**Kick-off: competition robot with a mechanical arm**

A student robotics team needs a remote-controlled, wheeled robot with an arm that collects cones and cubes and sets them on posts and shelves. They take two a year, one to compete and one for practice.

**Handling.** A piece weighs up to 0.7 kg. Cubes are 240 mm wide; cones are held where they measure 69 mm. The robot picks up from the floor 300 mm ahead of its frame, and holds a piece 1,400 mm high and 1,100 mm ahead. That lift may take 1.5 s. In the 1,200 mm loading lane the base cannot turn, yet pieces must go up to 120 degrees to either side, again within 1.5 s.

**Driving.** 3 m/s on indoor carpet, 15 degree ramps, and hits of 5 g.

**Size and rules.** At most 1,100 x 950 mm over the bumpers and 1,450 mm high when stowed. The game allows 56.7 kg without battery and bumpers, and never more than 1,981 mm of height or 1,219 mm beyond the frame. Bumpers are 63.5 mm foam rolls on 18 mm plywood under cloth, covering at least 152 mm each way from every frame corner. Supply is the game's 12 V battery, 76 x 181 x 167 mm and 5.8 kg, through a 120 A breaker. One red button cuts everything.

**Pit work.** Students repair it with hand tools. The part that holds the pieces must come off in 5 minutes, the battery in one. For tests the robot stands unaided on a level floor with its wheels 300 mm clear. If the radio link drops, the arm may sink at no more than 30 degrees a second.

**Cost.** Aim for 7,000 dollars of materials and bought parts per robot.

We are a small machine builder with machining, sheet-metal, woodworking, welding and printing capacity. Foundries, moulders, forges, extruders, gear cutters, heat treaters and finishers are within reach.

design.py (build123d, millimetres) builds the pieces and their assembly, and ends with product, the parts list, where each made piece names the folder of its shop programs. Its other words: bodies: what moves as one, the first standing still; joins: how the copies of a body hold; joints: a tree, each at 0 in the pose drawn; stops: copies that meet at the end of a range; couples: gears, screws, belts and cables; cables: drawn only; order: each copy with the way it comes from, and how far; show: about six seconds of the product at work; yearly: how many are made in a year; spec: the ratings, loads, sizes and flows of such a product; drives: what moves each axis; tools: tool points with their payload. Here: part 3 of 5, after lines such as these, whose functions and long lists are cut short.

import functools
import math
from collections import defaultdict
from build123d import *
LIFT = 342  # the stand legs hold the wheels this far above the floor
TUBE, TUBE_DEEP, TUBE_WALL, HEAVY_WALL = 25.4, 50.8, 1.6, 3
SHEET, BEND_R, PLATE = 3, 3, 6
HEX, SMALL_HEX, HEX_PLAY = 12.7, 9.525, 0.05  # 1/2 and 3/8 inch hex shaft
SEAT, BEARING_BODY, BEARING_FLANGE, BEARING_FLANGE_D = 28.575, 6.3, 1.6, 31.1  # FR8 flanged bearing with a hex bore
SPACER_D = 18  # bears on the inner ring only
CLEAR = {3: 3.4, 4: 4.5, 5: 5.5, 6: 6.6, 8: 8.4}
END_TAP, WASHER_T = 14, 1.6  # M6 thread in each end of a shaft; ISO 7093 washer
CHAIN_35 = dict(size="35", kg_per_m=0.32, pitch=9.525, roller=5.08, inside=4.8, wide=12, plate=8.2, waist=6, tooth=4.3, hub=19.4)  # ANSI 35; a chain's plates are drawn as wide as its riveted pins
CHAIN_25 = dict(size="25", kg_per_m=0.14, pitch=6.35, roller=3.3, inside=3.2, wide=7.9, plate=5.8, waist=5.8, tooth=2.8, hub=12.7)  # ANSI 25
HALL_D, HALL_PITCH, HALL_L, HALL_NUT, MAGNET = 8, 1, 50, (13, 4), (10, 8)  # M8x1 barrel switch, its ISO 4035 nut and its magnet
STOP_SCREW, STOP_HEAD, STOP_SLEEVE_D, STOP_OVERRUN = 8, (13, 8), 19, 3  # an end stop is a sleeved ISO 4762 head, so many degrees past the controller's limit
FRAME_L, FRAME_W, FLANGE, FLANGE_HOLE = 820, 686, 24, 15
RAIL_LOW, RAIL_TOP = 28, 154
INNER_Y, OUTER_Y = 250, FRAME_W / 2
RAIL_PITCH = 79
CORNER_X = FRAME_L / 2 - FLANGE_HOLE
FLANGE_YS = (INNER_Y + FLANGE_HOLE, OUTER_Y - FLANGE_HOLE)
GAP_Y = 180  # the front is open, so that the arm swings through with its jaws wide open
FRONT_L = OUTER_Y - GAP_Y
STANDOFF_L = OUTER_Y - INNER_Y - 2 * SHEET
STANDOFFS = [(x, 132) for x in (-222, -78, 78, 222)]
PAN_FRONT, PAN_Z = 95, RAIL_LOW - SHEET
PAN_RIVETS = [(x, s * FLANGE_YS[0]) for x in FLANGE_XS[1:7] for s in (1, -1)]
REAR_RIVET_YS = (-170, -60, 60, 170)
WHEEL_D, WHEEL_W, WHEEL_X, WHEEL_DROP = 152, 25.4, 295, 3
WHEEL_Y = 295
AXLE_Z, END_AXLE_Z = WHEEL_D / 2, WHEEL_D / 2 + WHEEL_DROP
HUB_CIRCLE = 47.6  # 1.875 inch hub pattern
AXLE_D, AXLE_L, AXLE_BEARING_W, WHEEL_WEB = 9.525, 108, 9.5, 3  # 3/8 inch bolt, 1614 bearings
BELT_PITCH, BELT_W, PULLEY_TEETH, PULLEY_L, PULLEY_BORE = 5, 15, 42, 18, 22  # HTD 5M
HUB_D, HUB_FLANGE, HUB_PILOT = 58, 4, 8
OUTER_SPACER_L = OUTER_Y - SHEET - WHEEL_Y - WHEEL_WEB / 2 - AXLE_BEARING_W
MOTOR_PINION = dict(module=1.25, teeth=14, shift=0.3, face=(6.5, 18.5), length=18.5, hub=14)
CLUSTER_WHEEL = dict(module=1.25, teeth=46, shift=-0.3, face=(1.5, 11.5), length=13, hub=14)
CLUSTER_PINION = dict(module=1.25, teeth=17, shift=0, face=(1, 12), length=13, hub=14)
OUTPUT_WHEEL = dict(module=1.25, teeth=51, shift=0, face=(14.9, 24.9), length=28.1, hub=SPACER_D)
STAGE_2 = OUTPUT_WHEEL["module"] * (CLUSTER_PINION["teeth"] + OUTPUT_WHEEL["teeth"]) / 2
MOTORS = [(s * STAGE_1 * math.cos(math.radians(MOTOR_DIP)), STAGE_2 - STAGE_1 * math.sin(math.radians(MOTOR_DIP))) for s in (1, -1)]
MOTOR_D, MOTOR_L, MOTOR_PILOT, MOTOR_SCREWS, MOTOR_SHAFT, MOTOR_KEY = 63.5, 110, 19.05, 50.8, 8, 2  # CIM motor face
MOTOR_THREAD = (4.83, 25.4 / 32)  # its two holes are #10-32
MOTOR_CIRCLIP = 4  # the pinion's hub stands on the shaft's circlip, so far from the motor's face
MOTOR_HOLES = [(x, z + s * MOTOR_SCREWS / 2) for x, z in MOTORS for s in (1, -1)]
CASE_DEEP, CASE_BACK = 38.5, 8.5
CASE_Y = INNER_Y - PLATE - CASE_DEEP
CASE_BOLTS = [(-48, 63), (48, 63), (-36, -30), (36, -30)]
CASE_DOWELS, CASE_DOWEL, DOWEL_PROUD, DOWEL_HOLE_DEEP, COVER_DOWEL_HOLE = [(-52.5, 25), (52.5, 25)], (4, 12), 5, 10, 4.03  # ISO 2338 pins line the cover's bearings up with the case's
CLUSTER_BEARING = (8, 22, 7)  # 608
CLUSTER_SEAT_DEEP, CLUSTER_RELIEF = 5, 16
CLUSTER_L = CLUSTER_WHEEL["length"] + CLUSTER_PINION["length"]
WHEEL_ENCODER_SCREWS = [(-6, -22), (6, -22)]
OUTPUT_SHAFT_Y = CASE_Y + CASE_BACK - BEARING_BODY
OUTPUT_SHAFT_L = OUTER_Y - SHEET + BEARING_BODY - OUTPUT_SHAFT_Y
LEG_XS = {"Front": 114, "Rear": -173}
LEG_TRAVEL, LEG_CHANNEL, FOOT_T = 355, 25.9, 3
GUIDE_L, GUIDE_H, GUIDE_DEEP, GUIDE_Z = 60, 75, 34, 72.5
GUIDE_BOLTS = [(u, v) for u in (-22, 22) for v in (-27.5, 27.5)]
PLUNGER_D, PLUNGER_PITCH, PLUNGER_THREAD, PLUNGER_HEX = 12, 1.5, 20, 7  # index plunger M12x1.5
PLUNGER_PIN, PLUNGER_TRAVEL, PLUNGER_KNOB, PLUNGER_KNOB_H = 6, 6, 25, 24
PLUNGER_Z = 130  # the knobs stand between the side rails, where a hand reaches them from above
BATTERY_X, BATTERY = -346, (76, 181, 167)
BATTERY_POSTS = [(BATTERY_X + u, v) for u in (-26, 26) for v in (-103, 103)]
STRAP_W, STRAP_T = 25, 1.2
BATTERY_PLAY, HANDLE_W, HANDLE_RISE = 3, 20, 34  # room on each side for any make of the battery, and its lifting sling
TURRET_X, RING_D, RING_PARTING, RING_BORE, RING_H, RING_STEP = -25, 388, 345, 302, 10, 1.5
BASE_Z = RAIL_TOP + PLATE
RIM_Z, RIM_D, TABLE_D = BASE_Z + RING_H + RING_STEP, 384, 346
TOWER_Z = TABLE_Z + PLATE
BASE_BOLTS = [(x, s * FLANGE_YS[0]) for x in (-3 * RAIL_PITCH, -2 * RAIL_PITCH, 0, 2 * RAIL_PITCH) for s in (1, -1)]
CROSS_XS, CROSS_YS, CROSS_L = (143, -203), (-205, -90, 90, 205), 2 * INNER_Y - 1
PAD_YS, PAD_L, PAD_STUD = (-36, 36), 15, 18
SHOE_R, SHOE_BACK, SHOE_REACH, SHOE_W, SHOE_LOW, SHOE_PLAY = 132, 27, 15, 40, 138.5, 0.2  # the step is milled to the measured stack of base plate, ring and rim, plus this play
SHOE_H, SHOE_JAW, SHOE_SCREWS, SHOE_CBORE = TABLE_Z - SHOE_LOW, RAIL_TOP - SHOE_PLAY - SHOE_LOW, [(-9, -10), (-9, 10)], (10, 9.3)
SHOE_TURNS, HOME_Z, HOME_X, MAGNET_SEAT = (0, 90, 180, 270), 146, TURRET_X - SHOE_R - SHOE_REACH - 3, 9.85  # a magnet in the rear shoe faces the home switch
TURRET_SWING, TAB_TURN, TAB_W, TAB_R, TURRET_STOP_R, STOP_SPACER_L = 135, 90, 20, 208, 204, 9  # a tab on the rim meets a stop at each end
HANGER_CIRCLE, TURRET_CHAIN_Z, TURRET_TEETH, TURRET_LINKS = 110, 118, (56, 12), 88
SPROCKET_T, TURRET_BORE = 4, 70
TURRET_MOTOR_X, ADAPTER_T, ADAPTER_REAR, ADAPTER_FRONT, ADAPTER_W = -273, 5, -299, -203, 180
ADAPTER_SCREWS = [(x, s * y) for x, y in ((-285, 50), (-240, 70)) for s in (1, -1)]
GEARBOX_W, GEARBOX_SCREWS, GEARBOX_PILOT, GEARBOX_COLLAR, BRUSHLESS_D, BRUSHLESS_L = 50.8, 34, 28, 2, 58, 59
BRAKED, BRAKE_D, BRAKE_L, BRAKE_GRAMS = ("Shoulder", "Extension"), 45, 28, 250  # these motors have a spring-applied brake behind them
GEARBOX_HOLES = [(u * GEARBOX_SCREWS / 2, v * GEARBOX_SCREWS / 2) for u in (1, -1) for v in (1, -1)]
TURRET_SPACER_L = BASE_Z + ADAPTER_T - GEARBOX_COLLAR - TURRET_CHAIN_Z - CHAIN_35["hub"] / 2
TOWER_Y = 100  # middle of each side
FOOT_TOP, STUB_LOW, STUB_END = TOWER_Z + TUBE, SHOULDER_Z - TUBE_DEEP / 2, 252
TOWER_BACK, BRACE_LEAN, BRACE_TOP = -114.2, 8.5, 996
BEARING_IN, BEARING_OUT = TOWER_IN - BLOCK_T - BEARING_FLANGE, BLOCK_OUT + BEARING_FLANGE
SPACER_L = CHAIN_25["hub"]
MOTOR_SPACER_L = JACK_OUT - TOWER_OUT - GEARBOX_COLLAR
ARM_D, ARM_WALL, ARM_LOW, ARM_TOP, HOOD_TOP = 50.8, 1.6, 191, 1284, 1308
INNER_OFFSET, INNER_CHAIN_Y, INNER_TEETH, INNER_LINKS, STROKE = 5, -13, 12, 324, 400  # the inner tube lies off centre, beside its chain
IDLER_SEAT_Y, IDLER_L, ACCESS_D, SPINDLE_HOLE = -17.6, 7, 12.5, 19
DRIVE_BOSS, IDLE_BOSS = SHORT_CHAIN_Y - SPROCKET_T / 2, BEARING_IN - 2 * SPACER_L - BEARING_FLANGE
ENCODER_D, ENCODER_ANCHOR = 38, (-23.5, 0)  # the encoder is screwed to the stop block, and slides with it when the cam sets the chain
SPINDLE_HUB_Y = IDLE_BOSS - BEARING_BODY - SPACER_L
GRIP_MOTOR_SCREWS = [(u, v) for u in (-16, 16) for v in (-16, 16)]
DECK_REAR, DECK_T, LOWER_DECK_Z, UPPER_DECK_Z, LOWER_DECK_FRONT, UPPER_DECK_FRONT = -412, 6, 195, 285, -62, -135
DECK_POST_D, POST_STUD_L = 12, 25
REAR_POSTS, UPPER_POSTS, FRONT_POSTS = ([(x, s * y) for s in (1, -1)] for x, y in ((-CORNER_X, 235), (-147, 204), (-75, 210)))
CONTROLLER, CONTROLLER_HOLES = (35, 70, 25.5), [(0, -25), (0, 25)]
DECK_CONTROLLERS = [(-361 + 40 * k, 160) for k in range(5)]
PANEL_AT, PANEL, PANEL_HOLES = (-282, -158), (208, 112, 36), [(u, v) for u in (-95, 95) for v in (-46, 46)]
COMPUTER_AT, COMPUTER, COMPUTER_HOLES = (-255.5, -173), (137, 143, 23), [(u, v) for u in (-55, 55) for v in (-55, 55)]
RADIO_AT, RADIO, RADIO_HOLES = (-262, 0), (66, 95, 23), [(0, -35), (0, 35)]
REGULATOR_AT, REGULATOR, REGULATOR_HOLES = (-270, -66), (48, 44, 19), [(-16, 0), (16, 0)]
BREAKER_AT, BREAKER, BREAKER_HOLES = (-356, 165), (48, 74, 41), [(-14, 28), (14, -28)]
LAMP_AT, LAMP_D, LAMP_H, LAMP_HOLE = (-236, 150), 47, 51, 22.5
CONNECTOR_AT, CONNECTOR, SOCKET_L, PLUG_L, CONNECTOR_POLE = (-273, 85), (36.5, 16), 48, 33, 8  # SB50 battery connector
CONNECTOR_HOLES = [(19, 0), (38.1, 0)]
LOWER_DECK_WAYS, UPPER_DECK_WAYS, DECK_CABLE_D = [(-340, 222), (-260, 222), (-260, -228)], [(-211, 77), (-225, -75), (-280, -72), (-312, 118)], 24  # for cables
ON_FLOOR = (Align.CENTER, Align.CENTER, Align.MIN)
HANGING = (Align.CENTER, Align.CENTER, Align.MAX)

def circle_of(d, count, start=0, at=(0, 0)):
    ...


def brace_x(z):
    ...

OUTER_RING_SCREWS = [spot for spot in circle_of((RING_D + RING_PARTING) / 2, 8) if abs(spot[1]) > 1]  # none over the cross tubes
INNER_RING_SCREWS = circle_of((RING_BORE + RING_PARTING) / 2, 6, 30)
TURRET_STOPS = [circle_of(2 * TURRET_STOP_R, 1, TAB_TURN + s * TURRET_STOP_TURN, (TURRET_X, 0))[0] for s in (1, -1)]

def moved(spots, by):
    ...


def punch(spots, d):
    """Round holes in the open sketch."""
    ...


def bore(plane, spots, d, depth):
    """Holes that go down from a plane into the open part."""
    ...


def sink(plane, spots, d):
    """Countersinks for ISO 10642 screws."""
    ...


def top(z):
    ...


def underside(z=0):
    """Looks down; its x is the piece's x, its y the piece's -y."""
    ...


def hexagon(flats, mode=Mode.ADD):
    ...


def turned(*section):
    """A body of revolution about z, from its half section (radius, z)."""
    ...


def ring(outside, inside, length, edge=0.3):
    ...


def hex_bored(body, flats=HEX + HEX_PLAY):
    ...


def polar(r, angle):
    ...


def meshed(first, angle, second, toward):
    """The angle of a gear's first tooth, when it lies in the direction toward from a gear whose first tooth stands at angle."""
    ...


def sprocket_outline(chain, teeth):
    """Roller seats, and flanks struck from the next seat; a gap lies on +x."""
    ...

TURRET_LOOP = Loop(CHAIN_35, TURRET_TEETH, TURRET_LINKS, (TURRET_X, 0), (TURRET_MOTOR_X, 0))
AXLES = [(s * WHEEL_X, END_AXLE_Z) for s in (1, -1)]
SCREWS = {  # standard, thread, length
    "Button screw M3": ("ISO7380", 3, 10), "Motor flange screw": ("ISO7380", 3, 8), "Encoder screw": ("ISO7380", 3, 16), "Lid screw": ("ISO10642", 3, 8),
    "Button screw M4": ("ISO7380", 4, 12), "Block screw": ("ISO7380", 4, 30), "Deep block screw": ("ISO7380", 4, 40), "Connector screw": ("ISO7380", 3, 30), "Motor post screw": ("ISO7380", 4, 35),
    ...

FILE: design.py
def make_insert():
    return turned((1.5, -5), (2, -5), (2, 0), (1.5, 0))


def make_magnet():
    return turned((0, 0), (4.8, 0), (5, 0.2), (5, 7.8), (4.8, 8), (0, 8))


def make_post_stud():
    return turned((0, -POST_STUD_L), (2, -POST_STUD_L), (2.5, 0.5 - POST_STUD_L), (2.5, -0.5), (2, 0), (0, 0))


def make_staple():
    with BuildPart() as staple:
        with BuildSketch(Plane.XZ):
            Polygon((-5.7, 0.6), (-5.7, -7.4), (-5.1, -7.4), (-5.1, 0), (5.1, 0), (5.1, -7.4), (5.7, -7.4), (5.7, 0.6), align=None)
        extrude(amount=0.375, both=True)
    return staple.part


def make_hex_bearing_outer():
    """The underside of its flange lies on z = 0."""
    r, f, low, high = SEAT / 2, BEARING_FLANGE_D / 2, -BEARING_BODY, BEARING_FLANGE
    return turned((9.55, low + 0.4), (12.5, low + 0.4), (12.5, low), (r - 0.3, low), (r, low + 0.3), (r, 0), (f, 0), (f, high), (12.5, high), (12.5, high - 0.4), (9.55, high - 0.4))


def make_hex_bearing_inner():
    return hex_bored(turned((0, -BEARING_BODY), (9.5, -BEARING_BODY), (9.5, BEARING_FLANGE), (0, BEARING_FLANGE)))


def make_bearing_ring(sizes, outer):
    inside, outside, width = sizes
    parting = inside + 0.32 * (outside - inside)
    if not outer:
        return ring(parting, inside, width, 0.1)
    r, lip, p = outside / 2, outside / 2 - 1.5, parting / 2 + 0.05
    return turned((p, 0.3), (lip, 0.3), (lip, 0), (r - 0.3, 0), (r, 0.3), (r, width - 0.3), (r - 0.3, width), (lip, width), (lip, width - 0.3), (p, width - 0.3))


def make_wheel():
    with BuildPart() as wheel:
        with BuildSketch():
            Circle(WHEEL_D / 2)
            with PolarLocations(WHEEL_D / 2, 30, 3):  # tread
                Rectangle(4, 4, mode=Mode.SUBTRACT)
            punch(circle_of(94, 6, 30), 32)
            punch(circle_of(HUB_CIRCLE, 6), 5)  # as sold these are pilot holes, which the team taps M5
            punch([(0, 0)], 24)
        extrude(amount=WHEEL_W / 2, both=True)
        for face in (top(WHEEL_W / 2), underside(-WHEEL_W / 2)):
            bore(face, [(0, 0)], SEAT, (WHEEL_W - WHEEL_WEB) / 2)
            with BuildSketch(face):
                Circle(WHEEL_D / 2 - 11)
                Circle(HUB_D / 2 + 1, mode=Mode.SUBTRACT)
            extrude(amount=-9, mode=Mode.SUBTRACT)
    return wheel.part


PULLEY_R = PULLEY_TEETH * BELT_PITCH / (2 * math.pi)
BELT_LAND, BELT_BACK = PULLEY_R - 0.57, PULLEY_R + 1.17


def make_pulley():
    """Its face on z = 0 lies against the wheel; a groove lies on +x."""
    with BuildPart() as pulley:
        with BuildSketch():
            Circle(BELT_LAND)
            with PolarLocations(BELT_LAND, PULLEY_TEETH):
                SlotOverall(4.6, 3.5, mode=Mode.SUBTRACT)
        extrude(amount=PULLEY_L - 1.5)
        with Locations((0, 0, PULLEY_L - 1.5)):
            Cylinder(PULLEY_R + 3.5, 1.5, align=ON_FLOOR)
        Cylinder(SEAT / 2 - 0.05, 1.5, align=HANGING)
        bore(top(PULLEY_L), [(0, 0)], PULLEY_BORE, 2 * PULLEY_L)
        bore(top(PULLEY_L), circle_of(HUB_CIRCLE, 6), CLEAR[5], PULLEY_L)
    return pulley.part


def make_belt():
    span, wrap = math.hypot(WHEEL_X, WHEEL_DROP), PULLEY_TEETH // 2
    steps = round(span / BELT_PITCH)
    half = [Pos(span * (k + 0.5) / steps, BELT_LAND) for k in range(steps)] + [Pos(span, 0) * Rot(0, 0, -180 * (k + 0.5) / wrap) * Pos(0, BELT_LAND) for k in range(wrap)]
    teeth = half + [Pos(span, 0) * Rot(0, 0, 180) * at for at in half]
    with BuildPart() as belt:
        with BuildSketch():
            with Locations((span / 2, 0)):
                SlotCenterToCenter(span, 2 * BELT_BACK)
            Polygon(*[tuple((at * Pos(u, v)).position)[:2] for at in teeth[::-1] for u, v in ((1.4, 0), (0.7, -1.9), (-0.7, -1.9), (-1.4, 0))], align=None, mode=Mode.SUBTRACT)
        extrude(amount=BELT_W / 2, both=True)
    return belt.part


def make_drive_motor():
    r = MOTOR_D / 2
    with BuildPart() as can:
        add(turned((4.05, 3), (MOTOR_PILOT / 2, 3), (MOTOR_PILOT / 2, 0), (r, 0), (r, -7), (r - 0.5, -7), (r - 0.5, 7 - MOTOR_L), (r, 7 - MOTOR_L), (r, 2 - MOTOR_L), (r - 2, -MOTOR_L),
                   (0, -MOTOR_L), (0, 4 - MOTOR_L), (4.05, 4 - MOTOR_L), (4.05, 12 - MOTOR_L), (21, 12 - MOTOR_L), (21, -14), (4.05, -14)))
        bore(top(0), [(0, s * MOTOR_SCREWS / 2) for s in (1, -1)], MOTOR_THREAD[0], 11)
    return can.part


def make_drive_rotor():
    r = (MOTOR_SHAFT - 0.04) / 2
    with BuildPart() as rotor:
        add(turned((0, 30), (r - 0.5, 30), (r, 29.5), (r, MOTOR_CIRCLIP), (6, MOTOR_CIRCLIP), (6, MOTOR_CIRCLIP - 0.8), (r, MOTOR_CIRCLIP - 0.8), (r, -14.2), (8, -14.2), (20.5, -22), (20.5, -78), (11, -82), (11, 12.2 - MOTOR_L), (r, 12.2 - MOTOR_L), (r, 5 - MOTOR_L), (0, 5 - MOTOR_L)))
        with Locations((r, 0, 16.5)):
            Box(MOTOR_KEY - 0.2, MOTOR_KEY, 12)
    return rotor.part


def make_wheel_encoder():
    """Bridges the end of the output shaft, and reads the magnet in the head of its screw."""
    with BuildPart() as encoder:
        with BuildSketch():
            Circle(10.5)
            with Locations((0, -13.5)):
                RectangleRounded(21, 27, 3)
            punch(WHEEL_ENCODER_SCREWS, CLEAR[3])
        extrude(amount=9)
        bore(underside(), [(0, 0)], 15, 5)
    return encoder.part


GEAR_MOTORS = {  # ratio, gearbox length, shaft length
    "Turntable": (25, 47, GEARBOX_COLLAR + TURRET_SPACER_L + CHAIN_35["hub"]),
    "Shoulder": (80, 60, GEARBOX_COLLAR + MOTOR_SPACER_L + CHAIN_35["hub"]),
    "Extension": (9, 47, GEARBOX_COLLAR + MOTOR_SPACER_L + CHAIN_25["hub"]),
}


def make_gear_motor_case(axis):
    """A square planetary gearbox with its face on z = 0, and a brushless motor behind it."""
    box = GEAR_MOTORS[axis][1]
    r, end = BRUSHLESS_D / 2, -box - BRUSHLESS_L
    with BuildPart() as case:
        with BuildSketch():
            RectangleRounded(GEARBOX_W, GEARBOX_W, 5)
        extrude(amount=-box)
        for z in range(14, box - 10, 11):  # seams between its stages
            with BuildSketch(top(-z)):
                Rectangle(2 * GEARBOX_W, 2 * GEARBOX_W)
                RectangleRounded(GEARBOX_W - 1.6, GEARBOX_W - 1.6, 4.2, mode=Mode.SUBTRACT)
            extrude(amount=-0.8, mode=Mode.SUBTRACT)
        add(turned((0, -box), (r, -box), (r, -box - 14), (r - 1, -box - 14), (r - 1, end + 1.5), (r - 2.5, end), (0, end)))
        Cylinder(GEARBOX_PILOT / 2, GEARBOX_COLLAR - 0.4, align=ON_FLOOR)
        with Locations((0, r - 2, -box - 26)):  # the leads' outlet
            Box(20, 6, 12)
        if axis in BRAKED:
            with Locations((0, 0, end)):
                Cylinder(BRAKE_D / 2, BRAKE_L, align=HANGING)
        add(turned((0, 2), (9.05, 2), (9.05, -13), (19, -13), (19, 4 - box), (4.05, 4 - box), (4.05, -box - 8), (21, -box - 8), (21, end + 4), (0, end + 4)), mode=Mode.SUBTRACT)
        bore(top(0), GEARBOX_HOLES, 5, 11)
    return case.part


def make_gear_motor_output(axis):
    box, shaft = GEAR_MOTORS[axis][1:]
    with BuildPart() as output:
        add(turned((0, GEARBOX_COLLAR), (9, GEARBOX_COLLAR), (9, -13.1), (18.5, -13.1), (18.5, 4.5 - box), (6.3, 4.5 - box), (6.3, 15 - box), (0, 15 - box)))
        with BuildSketch(top(GEARBOX_COLLAR)):
            hexagon(HEX)
        extrude(amount=shaft - GEARBOX_COLLAR)
        bore(top(shaft), [(0, 0)], 6, END_TAP)
    return output.part


def make_gear_motor_rotor(axis):
    box = GEAR_MOTORS[axis][1]
    end = -box - BRUSHLESS_L
    return turned((0, 14.5 - box), (6, 14.5 - box), (6, 4.2 - box), (4, 4.2 - box), (4, -box - 8.2), (20.5, -box - 8.2), (20.5, end + 4.5), (0, end + 4.5))


def make_hub_sprocket(chain, teeth):
    with BuildPart() as sprocket:
        extrude(sprocket_outline(chain, teeth), amount=chain["tooth"] / 2, both=True)
        Cylinder(11, chain["hub"])
    return hex_bored(sprocket.part)


def make_spindle_sprocket():
    """Narrow enough to go down the arm's bore with its chain on."""
    with BuildPart() as sprocket:
        extrude(sprocket_outline(CHAIN_25, INNER_TEETH), amount=CHAIN_25["tooth"] / 2, both=True)
        Cylinder(8.8, SPINDLE_HUB_Y - SPACER_L + INNER_CHAIN_Y, align=ON_FLOOR)
    return hex_bored(sprocket.part)


def make_idler():
    with BuildPart() as idler:
        extrude(sprocket_outline(CHAIN_25, INNER_TEETH), amount=CHAIN_25["tooth"] / 2, both=True)
        with Locations((0, 0, INNER_CHAIN_Y - IDLER_SEAT_Y - 0.15)):
            Cylinder(7, IDLER_L, align=HANGING)
        Cylinder(4, 3 * IDLER_L, mode=Mode.SUBTRACT)
    return idler.part


def make_chain(loop):
    """Both rows of link plates, with the rollers between them."""
    chain, pins = loop.chain, loop.pins
    lobe, waist = chain["plate"] / 2, chain["waist"] / 2
    reach, sides = math.sqrt(lobe ** 2 - waist ** 2), []
    ways = [(b - a).normalized() for a, b in zip(pins, pins[1:] + pins[:1])]
    for s in (1, -1):
        out = lambda way: Vector(-way.Y, way.X) * s
        crowns = [pin + out((ways[k - 1] + ways[k]).normalized()) * lobe for k, pin in enumerate(pins)]
        if reach:
            arcs = [(pin - ways[k - 1] * reach + out(ways[k - 1]) * waist, crowns[k], pin + ways[k] * reach + out(ways[k]) * waist) for k, pin in enumerate(pins)]
            sides.append(Wire([edge for k, arc in enumerate(arcs) for edge in (Edge.make_line(arcs[k - 1][2], arc[0]), Edge.make_three_point_arc(*arc))]))
        else:
            sides.append(Wire.make_polygon([crown for k, crown in enumerate(crowns) if (ways[k] - ways[k - 1]).length > 1e-6]))
    plates = Face(sides[0], [sides[1]])
    with BuildPart() as links:
        with Locations(*pins):
            Cylinder(chain["roller"] / 2, chain["inside"])
        rows = [Pos(0, 0, z) * plates for z in (-chain["wide"] / 2, chain["inside"] / 2)]
        extrude(Sketch(rows), amount=(chain["wide"] - chain["inside"]) / 2, dir=(0, 0, 1), clean=False)
    return links.part


def make_outer_ring():
    with BuildPart() as race:
        add(ring(RING_D, RING_PARTING + 0.1, RING_H, 0.5))
        bore(top(RING_H), OUTER_RING_SCREWS, CLEAR[5], RING_H)
        sink(top(RING_H), OUTER_RING_SCREWS, 5)
    return race.part


def make_inner_ring():
    with BuildPart() as race:
        add(ring(RING_PARTING, RING_BORE, RING_H, 0.5))
        bore(top(RING_H), INNER_RING_SCREWS, 5, RING_H)
    return race.part


ENCODER_HUB_L = BEARING_IN - DRIVE_BOSS - SPROCKET_T
ENCODER_FOOT, ENCODER_EAR = ENCODER_HUB_L + BEARING_FLANGE, 9


def make_shoulder_encoder():
    """Round the trunnion, with an ear that is screwed to the stop block."""
    with BuildPart() as body:
        with BuildSketch(top(ENCODER_EAR)):
            Circle(ENCODER_D / 2)
            with Locations((ENCODER_ANCHOR[0] / 2, 0)):
                SlotCenterToCenter(-ENCODER_ANCHOR[0], 9)
            punch([(0, 0)], SPACER_D + 0.1)
        extrude(amount=ENCODER_HUB_L - ENCODER_EAR - 1)
        with Locations((*ENCODER_ANCHOR, ENCODER_EAR)):
            Cylinder(4.5, ENCODER_FOOT - ENCODER_EAR, align=ON_FLOOR)
        bore(top(ENCODER_FOOT), [ENCODER_ANCHOR], CLEAR[4], ENCODER_FOOT)
    return body.part

def make_encoder_hub():
    return hex_bored(ring(SPACER_D, 10, ENCODER_HUB_L))


def make_arm_switch():
    """Its saddle lies on the arm tube; the tie runs over it."""
    with BuildPart() as switch:
        with Locations((0, -ARM_D / 2 - 1)):
            Box(12, 6, 20)
        Cylinder(ARM_D / 2, 20, mode=Mode.SUBTRACT)
    return switch.part


def make_cable_tie():
    with BuildPart() as tie:
        for grow, mode in ((1, Mode.ADD), (0, Mode.SUBTRACT)):
            r, corner = ARM_D / 2 + grow, (6 + grow / 2, -ARM_D / 2 - 4 - grow)
            touch = polar(r, math.atan2(corner[1], corner[0]) + math.acos(r / math.hypot(*corner)))
            with BuildSketch():
                Circle(r)
                Polygon((-touch[0], touch[1]), (-corner[0], corner[1]), corner, touch, align=None)
            extrude(amount=1.25, both=True, mode=mode)
    return tie.part


def make_grip_motor():
    """Flange on z = 0, then gearbox, can and encoder."""
    with BuildPart() as motor:
        add(turned((4.05, 2), (15, 2), (15, 0), (16, 0), (16, -36), (18, -36), (18, -83), (6, -83), (6, -94), (15, -94), (15, -130), (0, -130), (0, -20), (4.05, -20)))
        with BuildSketch():
            RectangleRounded(38, 38, 3)
            punch(GRIP_MOTOR_SCREWS, CLEAR[3])
            punch([(0, 0)], 10)
        extrude(amount=-3)
        with Locations((0, 12, -107), (0, 12, -121)):  # sockets for its two plugs
            Box(24, 8, 5, mode=Mode.SUBTRACT)
    return motor.part


def make_grip_motor_shaft():
    with BuildPart() as shaft:
        add(turned((0, -19.9), (MOTOR_SHAFT / 2, -19.9), (MOTOR_SHAFT / 2, 25.5), (MOTOR_SHAFT / 2 - 0.5, 26), (0, 26)))
        with Locations((3, 0, 8)):  # flat
            Box(2, MOTOR_SHAFT, 18, align=(Align.MIN, Align.CENTER, Align.MIN), mode=Mode.SUBTRACT)
    return shaft.part


def make_plunger_body():
    with BuildPart() as body:
        Cylinder(PLUNGER_D / 2, PLUNGER_THREAD, align=HANGING)
        chamfer(body.edges().group_by(Axis.Z)[0], 0.6 * PLUNGER_PITCH)
        with BuildSketch():
            hexagon(14)
        extrude(amount=PLUNGER_HEX)
        bore(top(PLUNGER_HEX), [(0, 0)], PLUNGER_PIN + 0.06, PLUNGER_HEX + PLUNGER_THREAD)
    return body.part


def make_plunger_pin():
    low, r = PLUNGER_HEX + 0.3, PLUNGER_KNOB / 2
    with BuildPart() as pin:
        with Locations((0, 0, low)):
            Cylinder(PLUNGER_PIN / 2, low + PLUNGER_THREAD + PLUNGER_TRAVEL, align=HANGING)
        chamfer(pin.edges().group_by(Axis.Z)[0], 0.6)
        with BuildSketch(Plane.XZ):
            with BuildLine():
                neck = Spline((0.62 * r, low), (0.94 * r, low + 0.55 * PLUNGER_KNOB_H), tangents=((-0.1, 1), (1, 0.9)))
                rim = ThreePointArc(neck @ 1, (r, low + 0.65 * PLUNGER_KNOB_H), (0.93 * r, low + 0.76 * PLUNGER_KNOB_H))
                crown = Spline(rim @ 1, (0, low + PLUNGER_KNOB_H), tangents=((-0.6, 0.5), (-1, 0)))
                Polyline(crown @ 1, (0, low), neck @ 0)
            make_face()
        revolve(axis=Axis.Z)
    return pin.part


def make_leg_plug():
    inside = TUBE - 2 * TUBE_WALL
    with BuildPart() as foot:
        Box(TUBE, TUBE, FOOT_T, align=ON_FLOOR)
        chamfer(foot.edges().group_by(Axis.Z)[0], 1)
        with Locations((0, 0, FOOT_T)):
            Box(inside - 2.4, inside - 2.4, 12, align=ON_FLOOR)
        with Locations(*[(0, 0, FOOT_T + z) for z in (3, 6, 9)]):  # ribs, drawn as the tube bends them back
            Box(inside + 0.08, inside + 0.08, 0.9, align=ON_FLOOR)
    return foot.part


def make_stop_pad():
    return turned((0, -PAD_STUD), (2.4, -PAD_STUD), (3, 0.6 - PAD_STUD), (3, 0), (10, 0), (10, PAD_L - 3), (7, PAD_L), (0, PAD_L))


def connector_half(length, holes):
    """Its mating face lies on x = 0, its two leads leave the other end."""
    with BuildPart() as half:
        with BuildSketch():
            with Locations((length / 2, 0)):
                RectangleRounded(abs(length), CONNECTOR[0], 2)
            if holes:
                punch(holes, 3.7)
        extrude(amount=CONNECTOR[1])
        with BuildSketch(Plane.YZ.offset(length)):
            with Locations(*[(s * CONNECTOR_POLE, CONNECTOR[1] / 2) for s in (1, -1)]):
                Circle(5)
        extrude(amount=6, both=True, mode=Mode.SUBTRACT)
    return half.part


def make_battery_socket():
    return connector_half(SOCKET_L, CONNECTOR_HOLES)


def make_battery_plug():
    """What stands out of the socket."""
    return connector_half(-PLUG_L, [])


def make_battery():
    with BuildPart() as case:
        with BuildSketch():
            RectangleRounded(*BATTERY[:2], 3)
        extrude(amount=BATTERY[2] - 12)
    return case.part


def make_battery_lid():
    with BuildPart() as lid:
        with BuildSketch():
            RectangleRounded(*BATTERY[:2], 3)
        extrude(amount=12)
        with Locations(*[(-26, s * 78, 3) for s in (1, -1)]):  # terminals, each in a sunken corner
            Box(28, 28, 9, align=ON_FLOOR, mode=Mode.SUBTRACT)
            Cylinder(6, 3, align=ON_FLOOR)
    return lid.part


def make_battery_strap():
    """Round the battery and, through two slots, the belly pan."""
    height = BATTERY[2] + SHEET + STRAP_T
    with BuildPart() as strap:
        with BuildSketch(Plane.XZ):
            with Locations((0, height / 2)):
                RectangleRounded(BATTERY[0] + 2 * STRAP_T, height + 2 * STRAP_T, STRAP_T)
                Rectangle(BATTERY[0], height, mode=Mode.SUBTRACT)
        extrude(amount=STRAP_W / 2, both=True)
        with Locations((0, 0, height)):  # buckle
            Box(30, STRAP_W + 6, 5, align=ON_FLOOR)
    return strap.part


def make_battery_handle():
    """A webbing sling round the battery, with a loop on top to lift it by."""
    length, height = BATTERY[1:]
    with BuildPart() as sling:
        with BuildSketch(Plane.YZ):
            for grow, mode in ((STRAP_T, Mode.ADD), (0, Mode.SUBTRACT)):
                with Locations((0, height)):
                    Ellipse(length / 2 - 20 + grow, HANDLE_RISE + grow, mode=mode)
            with Locations((0, height / 2)):
                RectangleRounded(length + 2 * STRAP_T, height + 2 * STRAP_T, STRAP_T)
                Rectangle(length, height, mode=Mode.SUBTRACT)
        extrude(amount=HANDLE_W / 2, both=True)
    return sling.part


def module(length, width, height, screws):
    """The case of a bought electronic unit, tapped M4 from below."""
    with BuildPart() as case:
        with BuildSketch():
            RectangleRounded(length, width, 4)
        extrude(amount=height)
        chamfer(case.edges().group_by(Axis.Z)[-1], 2)
        bore(underside(), [(x, -y) for x, y in screws], 4, 10)
    return case.part


def make_motor_controller():
    length, width, height = CONTROLLER
    with BuildPart() as controller:
        add(module(*CONTROLLER, CONTROLLER_HOLES))
        with Locations(*[(u, 0, height) for u in (-9, -3, 3, 9)]):  # cooling ribs
            Box(2.5, 44, 4, mode=Mode.SUBTRACT)
        with Locations(*[(0, s * width / 2, z) for s in (1, -1) for z in (6, 14)]):  # sockets for power and for the bus
            Box(18, 4, 5, mode=Mode.SUBTRACT)
    return controller.part


def make_power_panel():
    length, width, height = PANEL
    with BuildPart() as panel:
        add(module(length - 24, width, height - 12, []))
        add(module(length, width, 12, []))
        bore(underside(), [(x, -y) for x, y in PANEL_HOLES], 4, 10)
        with Locations((15, 0, height - 12)):  # two rows of branch breakers
            with GridLocations(14, 56, 10, 2):
                Box(8, 30, 12, align=ON_FLOOR)
        with Locations((-76, 0, height - 12)):  # cover over the battery lugs
            Box(26, 60, 8, align=ON_FLOOR)
    return panel.part


def make_main_controller():
    length, width, height = COMPUTER
    with BuildPart() as computer:
        add(module(*COMPUTER, COMPUTER_HOLES))
        with Locations(*[(0, s * (width / 2 - 12), height) for s in (1, -1)]):  # rows of signal sockets
            Box(100, 9, 12, mode=Mode.SUBTRACT)
        with Locations(*[(u, width / 2, 11) for u in (-40, -15, 10, 35)]):  # power, bus, network and lamp
            Box(16, 8, 10, mode=Mode.SUBTRACT)
        with Locations((55, 0, height - 2)):  # gyro on the expansion port
            Box(20, 60, 14, align=ON_FLOOR)
    return computer.part


def make_radio():
    with BuildPart() as radio:
        add(module(*RADIO, RADIO_HOLES))
        with Locations(*[(u, -RADIO[1] / 2, 11) for u in (-15, 15)]):
            Box(16, 8, 12, mode=Mode.SUBTRACT)
    return radio.part


def make_regulator():
    with BuildPart() as regulator:
        add(module(*REGULATOR, REGULATOR_HOLES))
        with Locations(*[(u, 0, REGULATOR[2]) for u in (-7, 7)]):  # terminals, in and out
            Box(8, 24, 8, mode=Mode.SUBTRACT)
    return regulator.part


def make_breaker():
    length, width, height = BREAKER
    with BuildPart() as breaker:
        add(module(length, width, 13, BREAKER_HOLES))
        with Locations((0, 0, 11)):
            Box(length, 38, 21, align=ON_FLOOR)
        with BuildSketch(top(32)):  # reset lever
            SlotOverall(length - 2, 14)
        extrude(amount=5)
        with Locations(*[(-x, y, 11) for x, y in BREAKER_HOLES]):  # capped studs
            Cylinder(8, 16, align=ON_FLOOR)
    return breaker.part


def make_breaker_button():
    with BuildPart() as button:
        Box(10, 10, BREAKER[2] - 37, align=ON_FLOOR)
        fillet(button.edges().filter_by(Axis.Z), 2)
    return button.part


LAMP_BASE_H, LAMP_NECK = 24, (42, 4)


def make_lamp_body():
    r, neck = LAMP_D / 2, LAMP_NECK[0] / 2
    return turned((0, -32), (9, -32), (11, -28), (11, 0), (r, 0), (r, LAMP_BASE_H), (neck, LAMP_BASE_H), (neck, LAMP_BASE_H + LAMP_NECK[1]), (0, LAMP_BASE_H + LAMP_NECK[1]))


def make_lamp_dome():
    r = LAMP_D / 2
    with BuildPart() as dome:
        Cylinder(r, LAMP_H - LAMP_BASE_H, align=ON_FLOOR)
        fillet(dome.edges().group_by(Axis.Z)[-1], r - 1)
        bore(underside(), [(0, 0)], LAMP_NECK[0], LAMP_NECK[1] + 1)
    return dome.part


def make_lamp_nut():
    with BuildPart() as nut:
        with BuildSketch():
            RegularPolygon(14, 8, major_radius=False)
            punch([(0, 0)], 22)
        extrude(amount=9)
    return nut.part


# ---- Where the pieces stand, and the order in which they go together ----

def spot(x, y, z, z_dir, x_dir):
    return Plane((x, y, z + LIFT), x_dir=x_dir, z_dir=z_dir).location


def flat(x, y, z, turn=0, side=1):
    return spot(x, y, z, (0, 0, side), (*polar(1, math.radians(turn)), 0))


def under(x, y, z, turn=0):
    return flat(x, y, z, turn, -1)


def on_y(x, y, z, side, turn=0):
    """The piece's z points along y to that side; turn takes its x from +x toward +z."""
    u, v = polar(1, math.radians(turn))
    return spot(x, y, z, (0, side, 0), (u, 0, v))


def on_x(x, y, z, side, turn=0):
    return spot(x, y, z, (side, 0, 0), (0, *polar(1, math.radians(turn))))


def point(x, y, z):
    return [round(x, 3), round(y, 3), round(z + LIFT, 3)]


X, Y, Z, FLIP, SIDES = Vector(1, 0, 0), Vector(0, 1, 0), Vector(0, 0, 1), Rot(180, 0, 0), (1, -1)
PLACES, BODIES, JOINS, JOINTS, COUPLES, DRIVES, STOPS = defaultdict(list), {"frame": []}, [], [], [], [], []


class Stage:
    """What is put together in one go: the robot, or a group that is built aside. turn swings all of it about z."""

    def __init__(self, name, body="frame", turn=0):
        self.name, self.body, self.turn, self.steps = name, body, Rot(0, 0, turn), []

    def vector(self, v):
        return [round(c, 4) + 0 for c in (self.turn * Pos(v)).position]

    def place(self, name, at, body=None):
        PLACES[name].append(self.turn * at)
        copy = f"{name}-{len(PLACES[name])}"
        BODIES.setdefault(body or self.body, []).append(copy)
        return copy

    def step(self, copies, way, travel):
        self.steps.append({"put": copies, "from": self.vector(way), "travel": travel})
        return copies

    def put(self, name, *spots, travel=25, way=None, body=None):
        """Copies of one piece; each comes along its own z, unless another way is given."""
        copies, ways = [], defaultdict(list)
        for at in spots:
            copies.append(self.place(name, at, body))
            ways[tuple(round(c, 4) for c in (way or Plane(at).z_dir))].append(copies[-1])
        for way, some in ways.items():
            self.step(some, way, SCREWS[name][2] + 3 if name in SCREWS else travel)
        return copies

    def unit(self, way, travel, *parts):
        """The parts (name, place, body) of a bought unit go in together."""
        return self.step([self.place(*part) for part in parts], way, travel)

    def wind(self, name, at, how="wound", body=None):
        self.steps.append({"put": [self.place(name, at, body)], "in_place": how})
        return self.steps[-1]["put"][0]

    def take(self, group, way, travel):
        self.steps.append({"group": group.name, "steps": group.steps})
        self.step(["@" + group.name], way, travel)

    def lead(self, copies, *moves):
        """Copies that come round a corner: the moves lead from their place outward."""
        self.steps.append({"put": copies, "path": [self.vector(move) for move in moves]})

    def bearing(self, kind, at, shaft, turn=0, body=None, travel=25):
        """Its inner ring turns with shaft. Gives the outer ring."""
        return self.unit(Plane(at).z_dir, travel, (f"{kind} outer ring", at, body), (f"{kind} inner ring", at * Rot(0, 0, turn), shaft))[:1]

    def cap(self, at, body, screw="Shaft end screw"):
        """Washer and screw on the end of a shaft."""
        self.put("Shaft end washer", at, body=body)
        self.put(screw, at * Pos(0, 0, WASHER_T), body=body)

    def bolt(self, name, spots, grip):
        self.put(name, *spots)
        self.put("Lock nut M5", *[at * Pos(0, 0, -grip) * FLIP for at in spots], travel=12)

    def hinge(self, name, at, axis, on=None, moves=None, **more):
        JOINTS.append({"name": name, "type": "hinge", "on": on or self.body, "moves": moves or name, "at": self.vector(Vector(point(*at))), "axis": list(axis), **more})


def join(kind, copies, to):
    JOINS.extend([copy, to, kind] for copy in copies)


def couple(follows, drive, between, **how):
    COUPLES.append({"follows": follows, "drive": drive, "between": between, **how})


def geared(follows, drive, between, follower, driver):
    couple(follows, drive, between, ratio=-driver["teeth"] / follower["teeth"])


def drive(joint, by, rated, peak, speed, **more):
    DRIVES.append({"joint": joint, "by": by, "rated": rated, "peak": peak, "speed": speed, "brake": False, **more})


# The drive sides: the right one is the left one turned round.

def drive_gearbox(side, turn):
    box, wheel, cluster = Stage(f"{side} gearbox", turn=turn), f"{side} wheels", f"{side} cluster"
    at = lambda u, y, v, face=1, turn=0: on_y(u, y, AXLE_Z + v, face, turn)
    inside, cluster_y = CASE_Y + CASE_BACK, CASE_Y + CASE_BACK - CLUSTER_SEAT_DEEP + CLUSTER_BEARING[2]
    cluster_turn = meshed(OUTPUT_WHEEL, 0, CLUSTER_PINION, 90)
    case, = box.put("Gearbox case", at(0, CASE_Y, 0, 1, 180))
    join("press", box.put("Case dowel", *[at(u, CASE_Y + CASE_DEEP + DOWEL_PROUD - CASE_DOWEL[1], v) for u, v in CASE_DOWELS]), case)
    box.bearing("Hex bearing", at(0, inside, 0), wheel, travel=45)
    box.bearing("Cluster bearing", at(0, inside - CLUSTER_SEAT_DEEP, STAGE_2), cluster, travel=45)
    pinions, motors = [], []
    for k, (u, v) in enumerate(MOTORS):
        rotor, pinion_turn = f"{side} motor {k + 1}", meshed(CLUSTER_WHEEL, cluster_turn, MOTOR_PINION, math.degrees(math.atan2(v - STAGE_2, u)))
        motors.append(box.unit(-Y, 40, ("Drive motor", at(u, CASE_Y, v)), ("Drive motor rotor", at(u, CASE_Y, v, 1, pinion_turn), rotor)))
        seat = at(u, CASE_Y + MOTOR_CIRCLIP, v, 1, pinion_turn)
        pinions += box.put("Motor pinion", seat, body=rotor, travel=35)  # it slides on its key, and comes off for a change of motor
        join("clamp", box.put("Pinion clip", seat * Pos(0, 0, MOTOR_PINION["length"]), body=rotor), motors[-1][1])
        box.hinge(rotor, (u, CASE_Y, AXLE_Z + v), Y)
    box.put("Drive motor screw", *[at(u, inside, v) for u, v in MOTOR_HOLES])
    box.put("Cluster shaft", at(0, inside - CLUSTER_SEAT_DEEP, STAGE_2, 1, cluster_turn), body=cluster, travel=45)
    big, = box.put("Cluster wheel", at(0, cluster_y, STAGE_2, 1, cluster_turn), body=cluster, travel=45)
    small, = box.put("Cluster pinion", at(0, cluster_y + CLUSTER_WHEEL["length"], STAGE_2, 1, cluster_turn), body=cluster)
    output, = box.put("Output wheel", at(0, inside + BEARING_FLANGE, 0), body=wheel, travel=45)
    box.put("Output shaft", at(0, OUTPUT_SHAFT_Y, 0), body=wheel, travel=50)
    box.bearing("Cluster bearing", at(0, cluster_y + CLUSTER_L, STAGE_2), cluster)
    box.put("Gearbox cover", at(0, INNER_Y, 0, -1), way=Y, travel=110)
    box.bearing("Hex bearing", at(0, INNER_Y, 0), wheel, travel=110)
    box.cap(at(0, OUTPUT_SHAFT_Y, 0, -1), wheel, "Encoder magnet")
    box.put("Wheel encoder", at(0, CASE_Y, 0, -1), travel=120)
    box.put("Encoder screw", *[at(u, CASE_Y - 9, v, -1) for u, v in WHEEL_ENCODER_SCREWS])
    box.hinge(wheel, (0, WHEEL_Y, AXLE_Z), Y)
    box.hinge(cluster, (0, cluster_y, AXLE_Z + STAGE_2), Y)
    geared(cluster, wheel, [small, output], CLUSTER_PINION, OUTPUT_WHEEL)
    for k, pinion in enumerate(pinions):
        geared(f"{side} motor {k + 1}", cluster, [pinion, big], MOTOR_PINION, CLUSTER_WHEEL)
    drive(wheel, motors[0], 11, 29, 3200)  # at 40 and at 100 A, and running free; both motors give this together, but one is named
    return box


def road_wheel(body, turn, x, z, faces, hubs):
    """A wheel with a pulley on each of those faces."""
    wheel, pulleys = Stage(body + " group", body, turn), {}
    tyre, = wheel.put("Wheel", on_y(x, WHEEL_Y, z, 1))
    if not hubs:
        wheel.bearing("Axle bearing", on_y(x, WHEEL_Y + WHEEL_WEB / 2, z, 1), "frame")
        wheel.put("Bearing spacer", on_y(x, WHEEL_Y + WHEEL_WEB / 2, z, -1), body="frame")
        wheel.bearing("Axle bearing", on_y(x, WHEEL_Y - WHEEL_WEB / 2, z, -1), "frame")
    for s in faces:
        face = on_y(x, WHEEL_Y + s * WHEEL_W / 2, z, s)
        pulleys[s], = wheel.put("Pulley", face)
        if hubs:
            wheel.put("Wheel hub", face * Pos(0, 0, PULLEY_L))
        wheel.put("Pulley screw", *[face * Pos(u, v, PULLEY_L + hubs * HUB_FLANGE) for u, v in circle_of(HUB_CIRCLE, 3, 30 + 30 * s)])
    return wheel, pulleys


def drive_side(side, turn):
    stage, centre = Stage(f"{side} side", turn=turn), f"{side} wheels"
    inner, outer = INNER_Y + SHEET, OUTER_Y - SHEET
    stage.put("Inner rail", on_y(0, INNER_Y, 0, 1, 180))
    stage.take(drive_gearbox(side, turn), -Y, 110)
    stage.bolt("Gearbox bolt", [on_y(u, CASE_Y, AXLE_Z + v, -1) for u, v in CASE_BOLTS], inner - CASE_Y)
    for end, x in LEG_XS.items():
        x = -x if turn else x
        guide, plunger = on_y(x, INNER_Y, GUIDE_Z, -1), on_y(x, INNER_Y + PLUNGER_THREAD, PLUNGER_Z, 1)
        stage.put("Leg guide", guide)
        stage.bolt("Long button screw M5", [guide * Pos(u, v, GUIDE_DEEP) for u, v in GUIDE_BOLTS if v < 0], GUIDE_DEEP + SHEET)
        if (side, end) == ("right", "Rear"):
            stage.put("Hall switch", guide * Pos(0, 0, LEG_CHANNEL + 1))
            stage.put("Switch nut", guide * Pos(0, 0, GUIDE_DEEP), travel=HALL_L)
        stage.put("Plunger plate", on_y(x, inner, PLUNGER_Z, 1, 180))
        stage.put("Long button screw M5", *[guide * Pos(u, v, GUIDE_DEEP) for u, v in GUIDE_BOLTS if v > 0])
        stage.put("Plunger nut", on_y(x, inner + PLATE, PLUNGER_Z, 1, 30), travel=30)
        stage.unit(Y, 35, ("Plunger body", plunger), ("Plunger pin", plunger, f"{side} {end.lower()} leg pin"))
    stage.put("Standoff", *[on_y(x, inner, z, 1) for x, z in STANDOFFS])
    stage.put("Button screw M5", *[on_y(x, INNER_Y, z, -1) for x, z in STANDOFFS])
    stage.put("Axle bolt", *[on_y(x, INNER_Y, z, -1) for x, z in AXLES], travel=AXLE_L + 3)
    stage.put("Inner axle spacer", *[on_y(x, inner, z, 1) for x, z in AXLES], travel=110)
    group, driving = road_wheel(centre, turn, 0, AXLE_Z, SIDES, True)
    stage.take(group, Y, 110)
    for (x, z), face in zip(AXLES, (-1, 1)):
        name = f"{side} {'front' if (x > 0) != bool(turn) else 'rear'} wheel"
        group, driven = road_wheel(name, turn, x, z, [face], False)
        stage.take(group, Y, 110)
        stage.hinge(name, (x, WHEEL_Y, z), Y)
        belt = stage.wind("Drive belt", on_y(0, WHEEL_Y + face * (WHEEL_W + PULLEY_L - 1.5) / 2, AXLE_Z, -1, math.degrees(math.atan2(WHEEL_DROP, x))))
        couple(name, centre, [driven[face], driving[face]], belt=belt)
    stage.put("Outer axle spacer", *[on_y(x, outer - OUTER_SPACER_L, z, 1) for x, z in AXLES], travel=60)
    rail = Stage(f"{side} outer rail", turn=turn)
    rail.put("Outer rail", on_y(0, OUTER_Y, 0, -1))
    rail.bearing("Hex bearing", on_y(0, outer, AXLE_Z, -1), centre)
    stage.take(rail, Y, 50)
    stage.put("Button screw M5", *[on_y(x, OUTER_Y, z, 1) for x, z in STANDOFFS])
    stage.put("Axle nut", *[on_y(x, OUTER_Y, z, 1) for x, z in AXLES])
    stage.cap(on_y(0, OUTPUT_SHAFT_Y + OUTPUT_SHAFT_L, AXLE_Z, 1), centre)
    return stage


def chassis(robot):
    robot.put("Belly pan", flat(0, 0, PAN_Z))
    robot.put("Standoff", *[flat(x, y, RAIL_LOW) for x, y in BATTERY_POSTS])
    robot.put("Short button screw M5", *[under(x, y, PAN_Z) for x, y in BATTERY_POSTS])
    robot.put("Battery frame", flat(BATTERY_X, 0, RAIL_LOW + STANDOFF_L))
    robot.put("Short button screw M5", *[flat(x, y, RAIL_LOW + STANDOFF_L + SHEET) for x, y in BATTERY_POSTS])
    for side, turn in (("left", 0), ("right", 180)):
        robot.take(drive_side(side, turn), Z, 160)
    rear = Stage("rear rail group")
    rear.put("Rear rail", on_x(-FRAME_L / 2, 0, 0, 1))
    rear.put("Rear deck post", *[flat(x, y, RAIL_TOP + SHEET) for x, y in REAR_POSTS])
    rear.lead([rear.place("Short button screw M5", under(x, y, RAIL_TOP)) for x, y in REAR_POSTS], -15 * Z, 40 * X)
    robot.take(rear, -X, 40)
    front_y = GAP_Y + FRONT_L / 2
    robot.put("Front rail", on_x(FRAME_L / 2, front_y, RAIL_LOW + RAIL_TOP, -1), on_x(FRAME_L / 2, -front_y, 0, -1, 180), way=X, travel=40)
    robot.put("Frame rivet", *[under(x, y, PAN_Z) for x, y in PAN_RIVETS], *[under(-CORNER_X, y, PAN_Z - SHEET) for y in REAR_RIVET_YS])
    for end, up, head, nut in ((-1, -1, PAN_Z - SHEET, RAIL_LOW + SHEET), (1, -1, PAN_Z, RAIL_LOW + SHEET), *[(end, 1, RAIL_TOP + SHEET, RAIL_TOP - SHEET) for end in SIDES]):
        corners = [(end * CORNER_X, s * y) for y in FLANGE_YS for s in SIDES]
        robot.put("Button screw M5", *[flat(x, y, head, side=up) for x, y in corners])
        for x, y in corners:
            robot.lead([robot.place("Lock nut M5", flat(x, y, nut, side=-up))], -11 * up * Z, (math.copysign(WHEEL_Y, y) - y) * Y, -21 * end * X, 60 * up * Z)


def gear_motor(stage, axis, face, turn, plate, spacer, sprocket, chain, about):
    """A gear motor on its plate, with spacer and sprocket. Gives the motor's fixed and moving part, and the sprocket."""
    name, shaft = axis.lower(), face * Rot(0, 0, turn)
    gearbox, rotor = f"{name} gearbox", f"{name} motor"
    case, output, armature = stage.unit(-Plane(face).z_dir, GEAR_MOTORS[axis][2] + 5, (f"{axis} gear motor", face), (f"{axis} gearbox output", shaft, gearbox), (f"{axis} motor rotor", shaft, rotor))
    stage.put("Washer M5", *[face * Pos(u, v, plate) for u, v in GEARBOX_HOLES])
    stage.put("Motor bolt", *[face * Pos(u, v, plate + 1) for u, v in GEARBOX_HOLES])
    stage.put(spacer, shaft * Pos(0, 0, GEARBOX_COLLAR), body=gearbox, travel=60)
    wheel, = stage.put(sprocket, shaft * Pos(0, 0, GEAR_MOTORS[axis][2] - chain["hub"] / 2), body=gearbox)
    stage.cap(shaft * Pos(0, 0, GEAR_MOTORS[axis][2]), gearbox)
    for joint in (gearbox, rotor):
        stage.hinge(joint, face.position - Z * LIFT, about)
    couple(rotor, gearbox, [armature, output], ratio=GEAR_MOTORS[axis][0], unit=True)
    return [case, armature], wheel


def stop_screw(stage, name, at, grip):
    """An end stop: a cap screw on a washer, through the stack under at, with a sleeve on its head. Gives the sleeve."""
    head = at * Pos(0, 0, WASHER_T)
    stage.put("Washer M8", at)
    screw, = stage.put(name, head)
    stage.put("Lock nut M8", at * Pos(0, 0, -grip) * FLIP * Rot(0, 0, 30))
    sleeve, = stage.put("Stop sleeve", head)
    join("glue", [sleeve], screw)
    return sleeve


def turntable_base():
    base, tube_z = Stage("base"), RAIL_TOP - TUBE / 2
    base.put("Base plate", flat(0, 0, RAIL_TOP))
    base.put("Cross tube", *[on_y(x, -CROSS_L / 2, tube_z, 1, 180) for x in CROSS_XS], way=-Z)
    bolts, pad_x = [(x, y) for x in CROSS_XS for y in CROSS_YS], CROSS_XS[0] + TUBE / 2
    base.put("Crush sleeve", *[flat(x, y, RAIL_TOP - TUBE) for x, y in bolts], way=-Z, travel=30)
    base.put("Cross tube bolt", *[flat(x, y, BASE_Z) for x, y in bolts])
    base.put("Washer M5", *[under(x, y, RAIL_TOP - TUBE) for x, y in bolts])
    base.put("Lock nut M5", *[under(x, y, RAIL_TOP - TUBE - 1) for x, y in bolts])
    base.put("Washer M6", *[on_x(pad_x, y, tube_z, 1) for y in PAD_YS])
    base.put("Stop pad", *[on_x(pad_x + WASHER_T, y, tube_z, 1) for y in PAD_YS])
    base.put("Lock nut M6", *[on_x(pad_x - HEAVY_WALL, y, tube_z, -1) for y in PAD_YS], travel=30)
    base.put("Front deck post", *[flat(x, y, BASE_Z) for x, y in FRONT_POSTS])
    base.put("Button screw M5", *[under(x, y, RAIL_TOP) for x, y in FRONT_POSTS])
    base.unit(Z, 40, ("Slewing ring outer race", flat(TURRET_X, 0, BASE_Z)), ("Slewing ring inner race", flat(TURRET_X, 0, BASE_Z + RING_STEP), "turret"))
    base.put("Countersunk screw M5", *[flat(TURRET_X + u, v, BASE_Z + RING_H) for u, v in OUTER_RING_SCREWS])
    base.put("Stop spacer", *[flat(x, y, BASE_Z) for x, y in TURRET_STOPS])
    stops = [stop_screw(base, "Turntable stop screw", flat(x, y, BASE_Z + STOP_SPACER_L), STOP_SPACER_L + PLATE) for x, y in TURRET_STOPS]
    base.put("Hall switch", on_x(HOME_X, 0, HOME_Z, -1), travel=HALL_L + 5)
    base.put("Switch nut", *[on_x(CROSS_XS[1] + s * TUBE / 2, 0, HOME_Z, s) for s in SIDES])
    rim, = base.put("Turntable rim", flat(TURRET_X, 0, RIM_Z), body="turret")
    STOPS.extend({"joint": "turntable", "at": s * (TURRET_SWING + STOP_OVERRUN), "between": [rim, stop]} for s, stop in zip(SIDES, stops))
    return base


def turntable(robot):
    """The tower is set on its ring at the bench, where the shoes go on from below."""
    group, (turret, wheel) = Stage("turntable group", "turret"), tower()
    group.take(turntable_base(), Z, 60)
    group.take(turret, Z, 100)
    group.put("Turntable screw", *[flat(TURRET_X + u, v, TOWER_Z) for u, v in INNER_RING_SCREWS])
    for turn in SHOE_TURNS:
        shoe, at = Stage(f"shoe {turn}", "turret"), flat(TURRET_X, 0, SHOE_LOW, turn) * Pos(SHOE_R, 0)
        block, = shoe.put("Turntable shoe", at)
        if turn == 180:
            join("press", shoe.put("Switch magnet", at * Pos(SHOE_REACH - MAGNET[1], 0, HOME_Z - SHOE_LOW) * Rot(0, 90, 0)), block)
        group.take(shoe, -Z, 70)
        group.put("Shoe screw", *[at * Pos(u, v, SHOE_CBORE[1]) * FLIP for u, v in SHOE_SCREWS])
    robot.take(group, Z, 200)
    robot.put("Countersunk screw M5", *[flat(x, y, BASE_Z) for x, y in BASE_BOLTS])
    for x, y in BASE_BOLTS:  # each nut comes down beside a wheel or a plunger, and in under the rail's flange
        out, aside = math.copysign(1, y) * Y, {0: [55 * X], -2 * RAIL_PITCH: [12 * X]}.get(x, [])
        robot.lead([robot.place("Lock nut M5", under(x, y, RAIL_TOP - SHEET))], -8 * Z, 9 * out, *aside, 21 * out, 60 * Z)
    gearing = Stage("turntable drive")
    gearing.put("Motor adapter", flat(0, 0, BASE_Z))
    motor, pinion = gear_motor(gearing, "Turntable", under(TURRET_MOTOR_X, 0, BASE_Z + ADAPTER_T, 180), 180 - TURRET_LOOP.turn, ADAPTER_T, "Turntable spacer", "Sprocket 35 12T", CHAIN_35, Z)
    robot.take(gearing, Z, 80)
    robot.put("Adapter screw", *[flat(x, y, BASE_Z + ADAPTER_T) for x, y in ADAPTER_SCREWS])
    swing = TURRET_SWING + STOP_OVERRUN
    robot.hinge("turntable", (TURRET_X, 0, RIM_Z), Z, moves="turret", range=[-swing, swing], after={"shoulder": 60})
    couple("turntable gearbox", "turntable", [pinion, wheel], belt=robot.wind("Turntable chain", flat(TURRET_X, 0, TURRET_CHAIN_Z, TURRET_LOOP.heading)))
    drive("turntable", motor, 30, 60, 150)  # 25:1 and 56:12


def mount(stage, name, at, holes, thickness):
    """An electronic unit, screwed on from behind its plate."""
    copy, = stage.put(name, at)
    stage.put("Button screw M4", *[at * Pos(u, v, -thickness) * FLIP for u, v in holes])
    return copy


def shelf(robot):
    lower_top, upper_top = LOWER_DECK_Z + DECK_T, UPPER_DECK_Z + DECK_T
    lower = Stage("lower deck")
    plate, = lower.put("Lower deck", flat(0, 0, LOWER_DECK_Z))
    join("snap", lower.put("Deck bushing", *[flat(x, y, lower_top) for x, y in LOWER_DECK_WAYS]), plate)
    for at in DECK_CONTROLLERS:
        mount(lower, "Motor controller", flat(*at, lower_top), CONTROLLER_HOLES, DECK_T)
    mount(lower, "Power panel", flat(*PANEL_AT, lower_top), PANEL_HOLES, DECK_T)
    mount(lower, "Radio regulator", flat(*REGULATOR_AT, lower_top), REGULATOR_HOLES, DECK_T)
    lower.put("Upper deck post", *[flat(x, y, lower_top) for x, y in UPPER_POSTS])
    lower.put("Button screw M5", *[under(x, y, LOWER_DECK_Z) for x, y in UPPER_POSTS])
    robot.take(lower, Z, 100)
    robot.put("Button screw M5", *[flat(x, y, lower_top) for x, y in FRONT_POSTS])
    robot.put("Post stud", *[flat(x, y, LOWER_DECK_Z + (DECK_T + POST_STUD_L) / 2) for x, y in REAR_POSTS])
    robot.put("Upper deck post", *[flat(x, y, lower_top) for x, y in REAR_POSTS])
    upper = Stage("upper deck")
    plate, = upper.put("Upper deck", flat(0, 0, UPPER_DECK_Z))
    join("snap", upper.put("Deck bushing", *[flat(x, y, upper_top) for x, y in UPPER_DECK_WAYS]), plate)
    mount(upper, "Main controller", flat(*COMPUTER_AT, upper_top), COMPUTER_HOLES, DECK_T)
    mount(upper, "Radio", flat(*RADIO_AT, upper_top), RADIO_HOLES, DECK_T)
    upper.unit(Z, 25, ("Main breaker", flat(*BREAKER_AT, upper_top)), ("Breaker button", flat(*BREAKER_AT, upper_top + 37)))
    upper.put("Button screw M4", *[under(x, y, UPPER_DECK_Z) for x, y in moved(BREAKER_HOLES, BREAKER_AT)])
    upper.unit(Z, 40, ("Signal lamp", flat(*LAMP_AT, upper_top)), ("Signal lamp dome", flat(*LAMP_AT, upper_top + LAMP_BASE_H)))
    upper.put("Lamp nut", under(*LAMP_AT, UPPER_DECK_Z), travel=35)
    connector = flat(*CONNECTOR_AT, upper_top)
    upper.unit(Z, 25, ("Battery socket", connector), ("Battery plug", connector))  # the plug pulls out and leaves with the battery; it is listed with its socket
    upper.put("Connector screw", *[connector * Pos(u, v, CONNECTOR[1]) for u, v in CONNECTOR_HOLES])
    upper.put("Lock nut M3", *[connector * Pos(u, v, -DECK_T) * FLIP for u, v in CONNECTOR_HOLES])
    robot.take(upper, Z, 50)
    robot.put("Button screw M5", *[flat(x, y, upper_top) for x, y in REAR_POSTS + UPPER_POSTS])


def brace_at(s):
    return flat(brace_x(FOOT_TOP), s * TOWER_Y, FOOT_TOP) * Rot(0, BRACE_LEAN, 0)
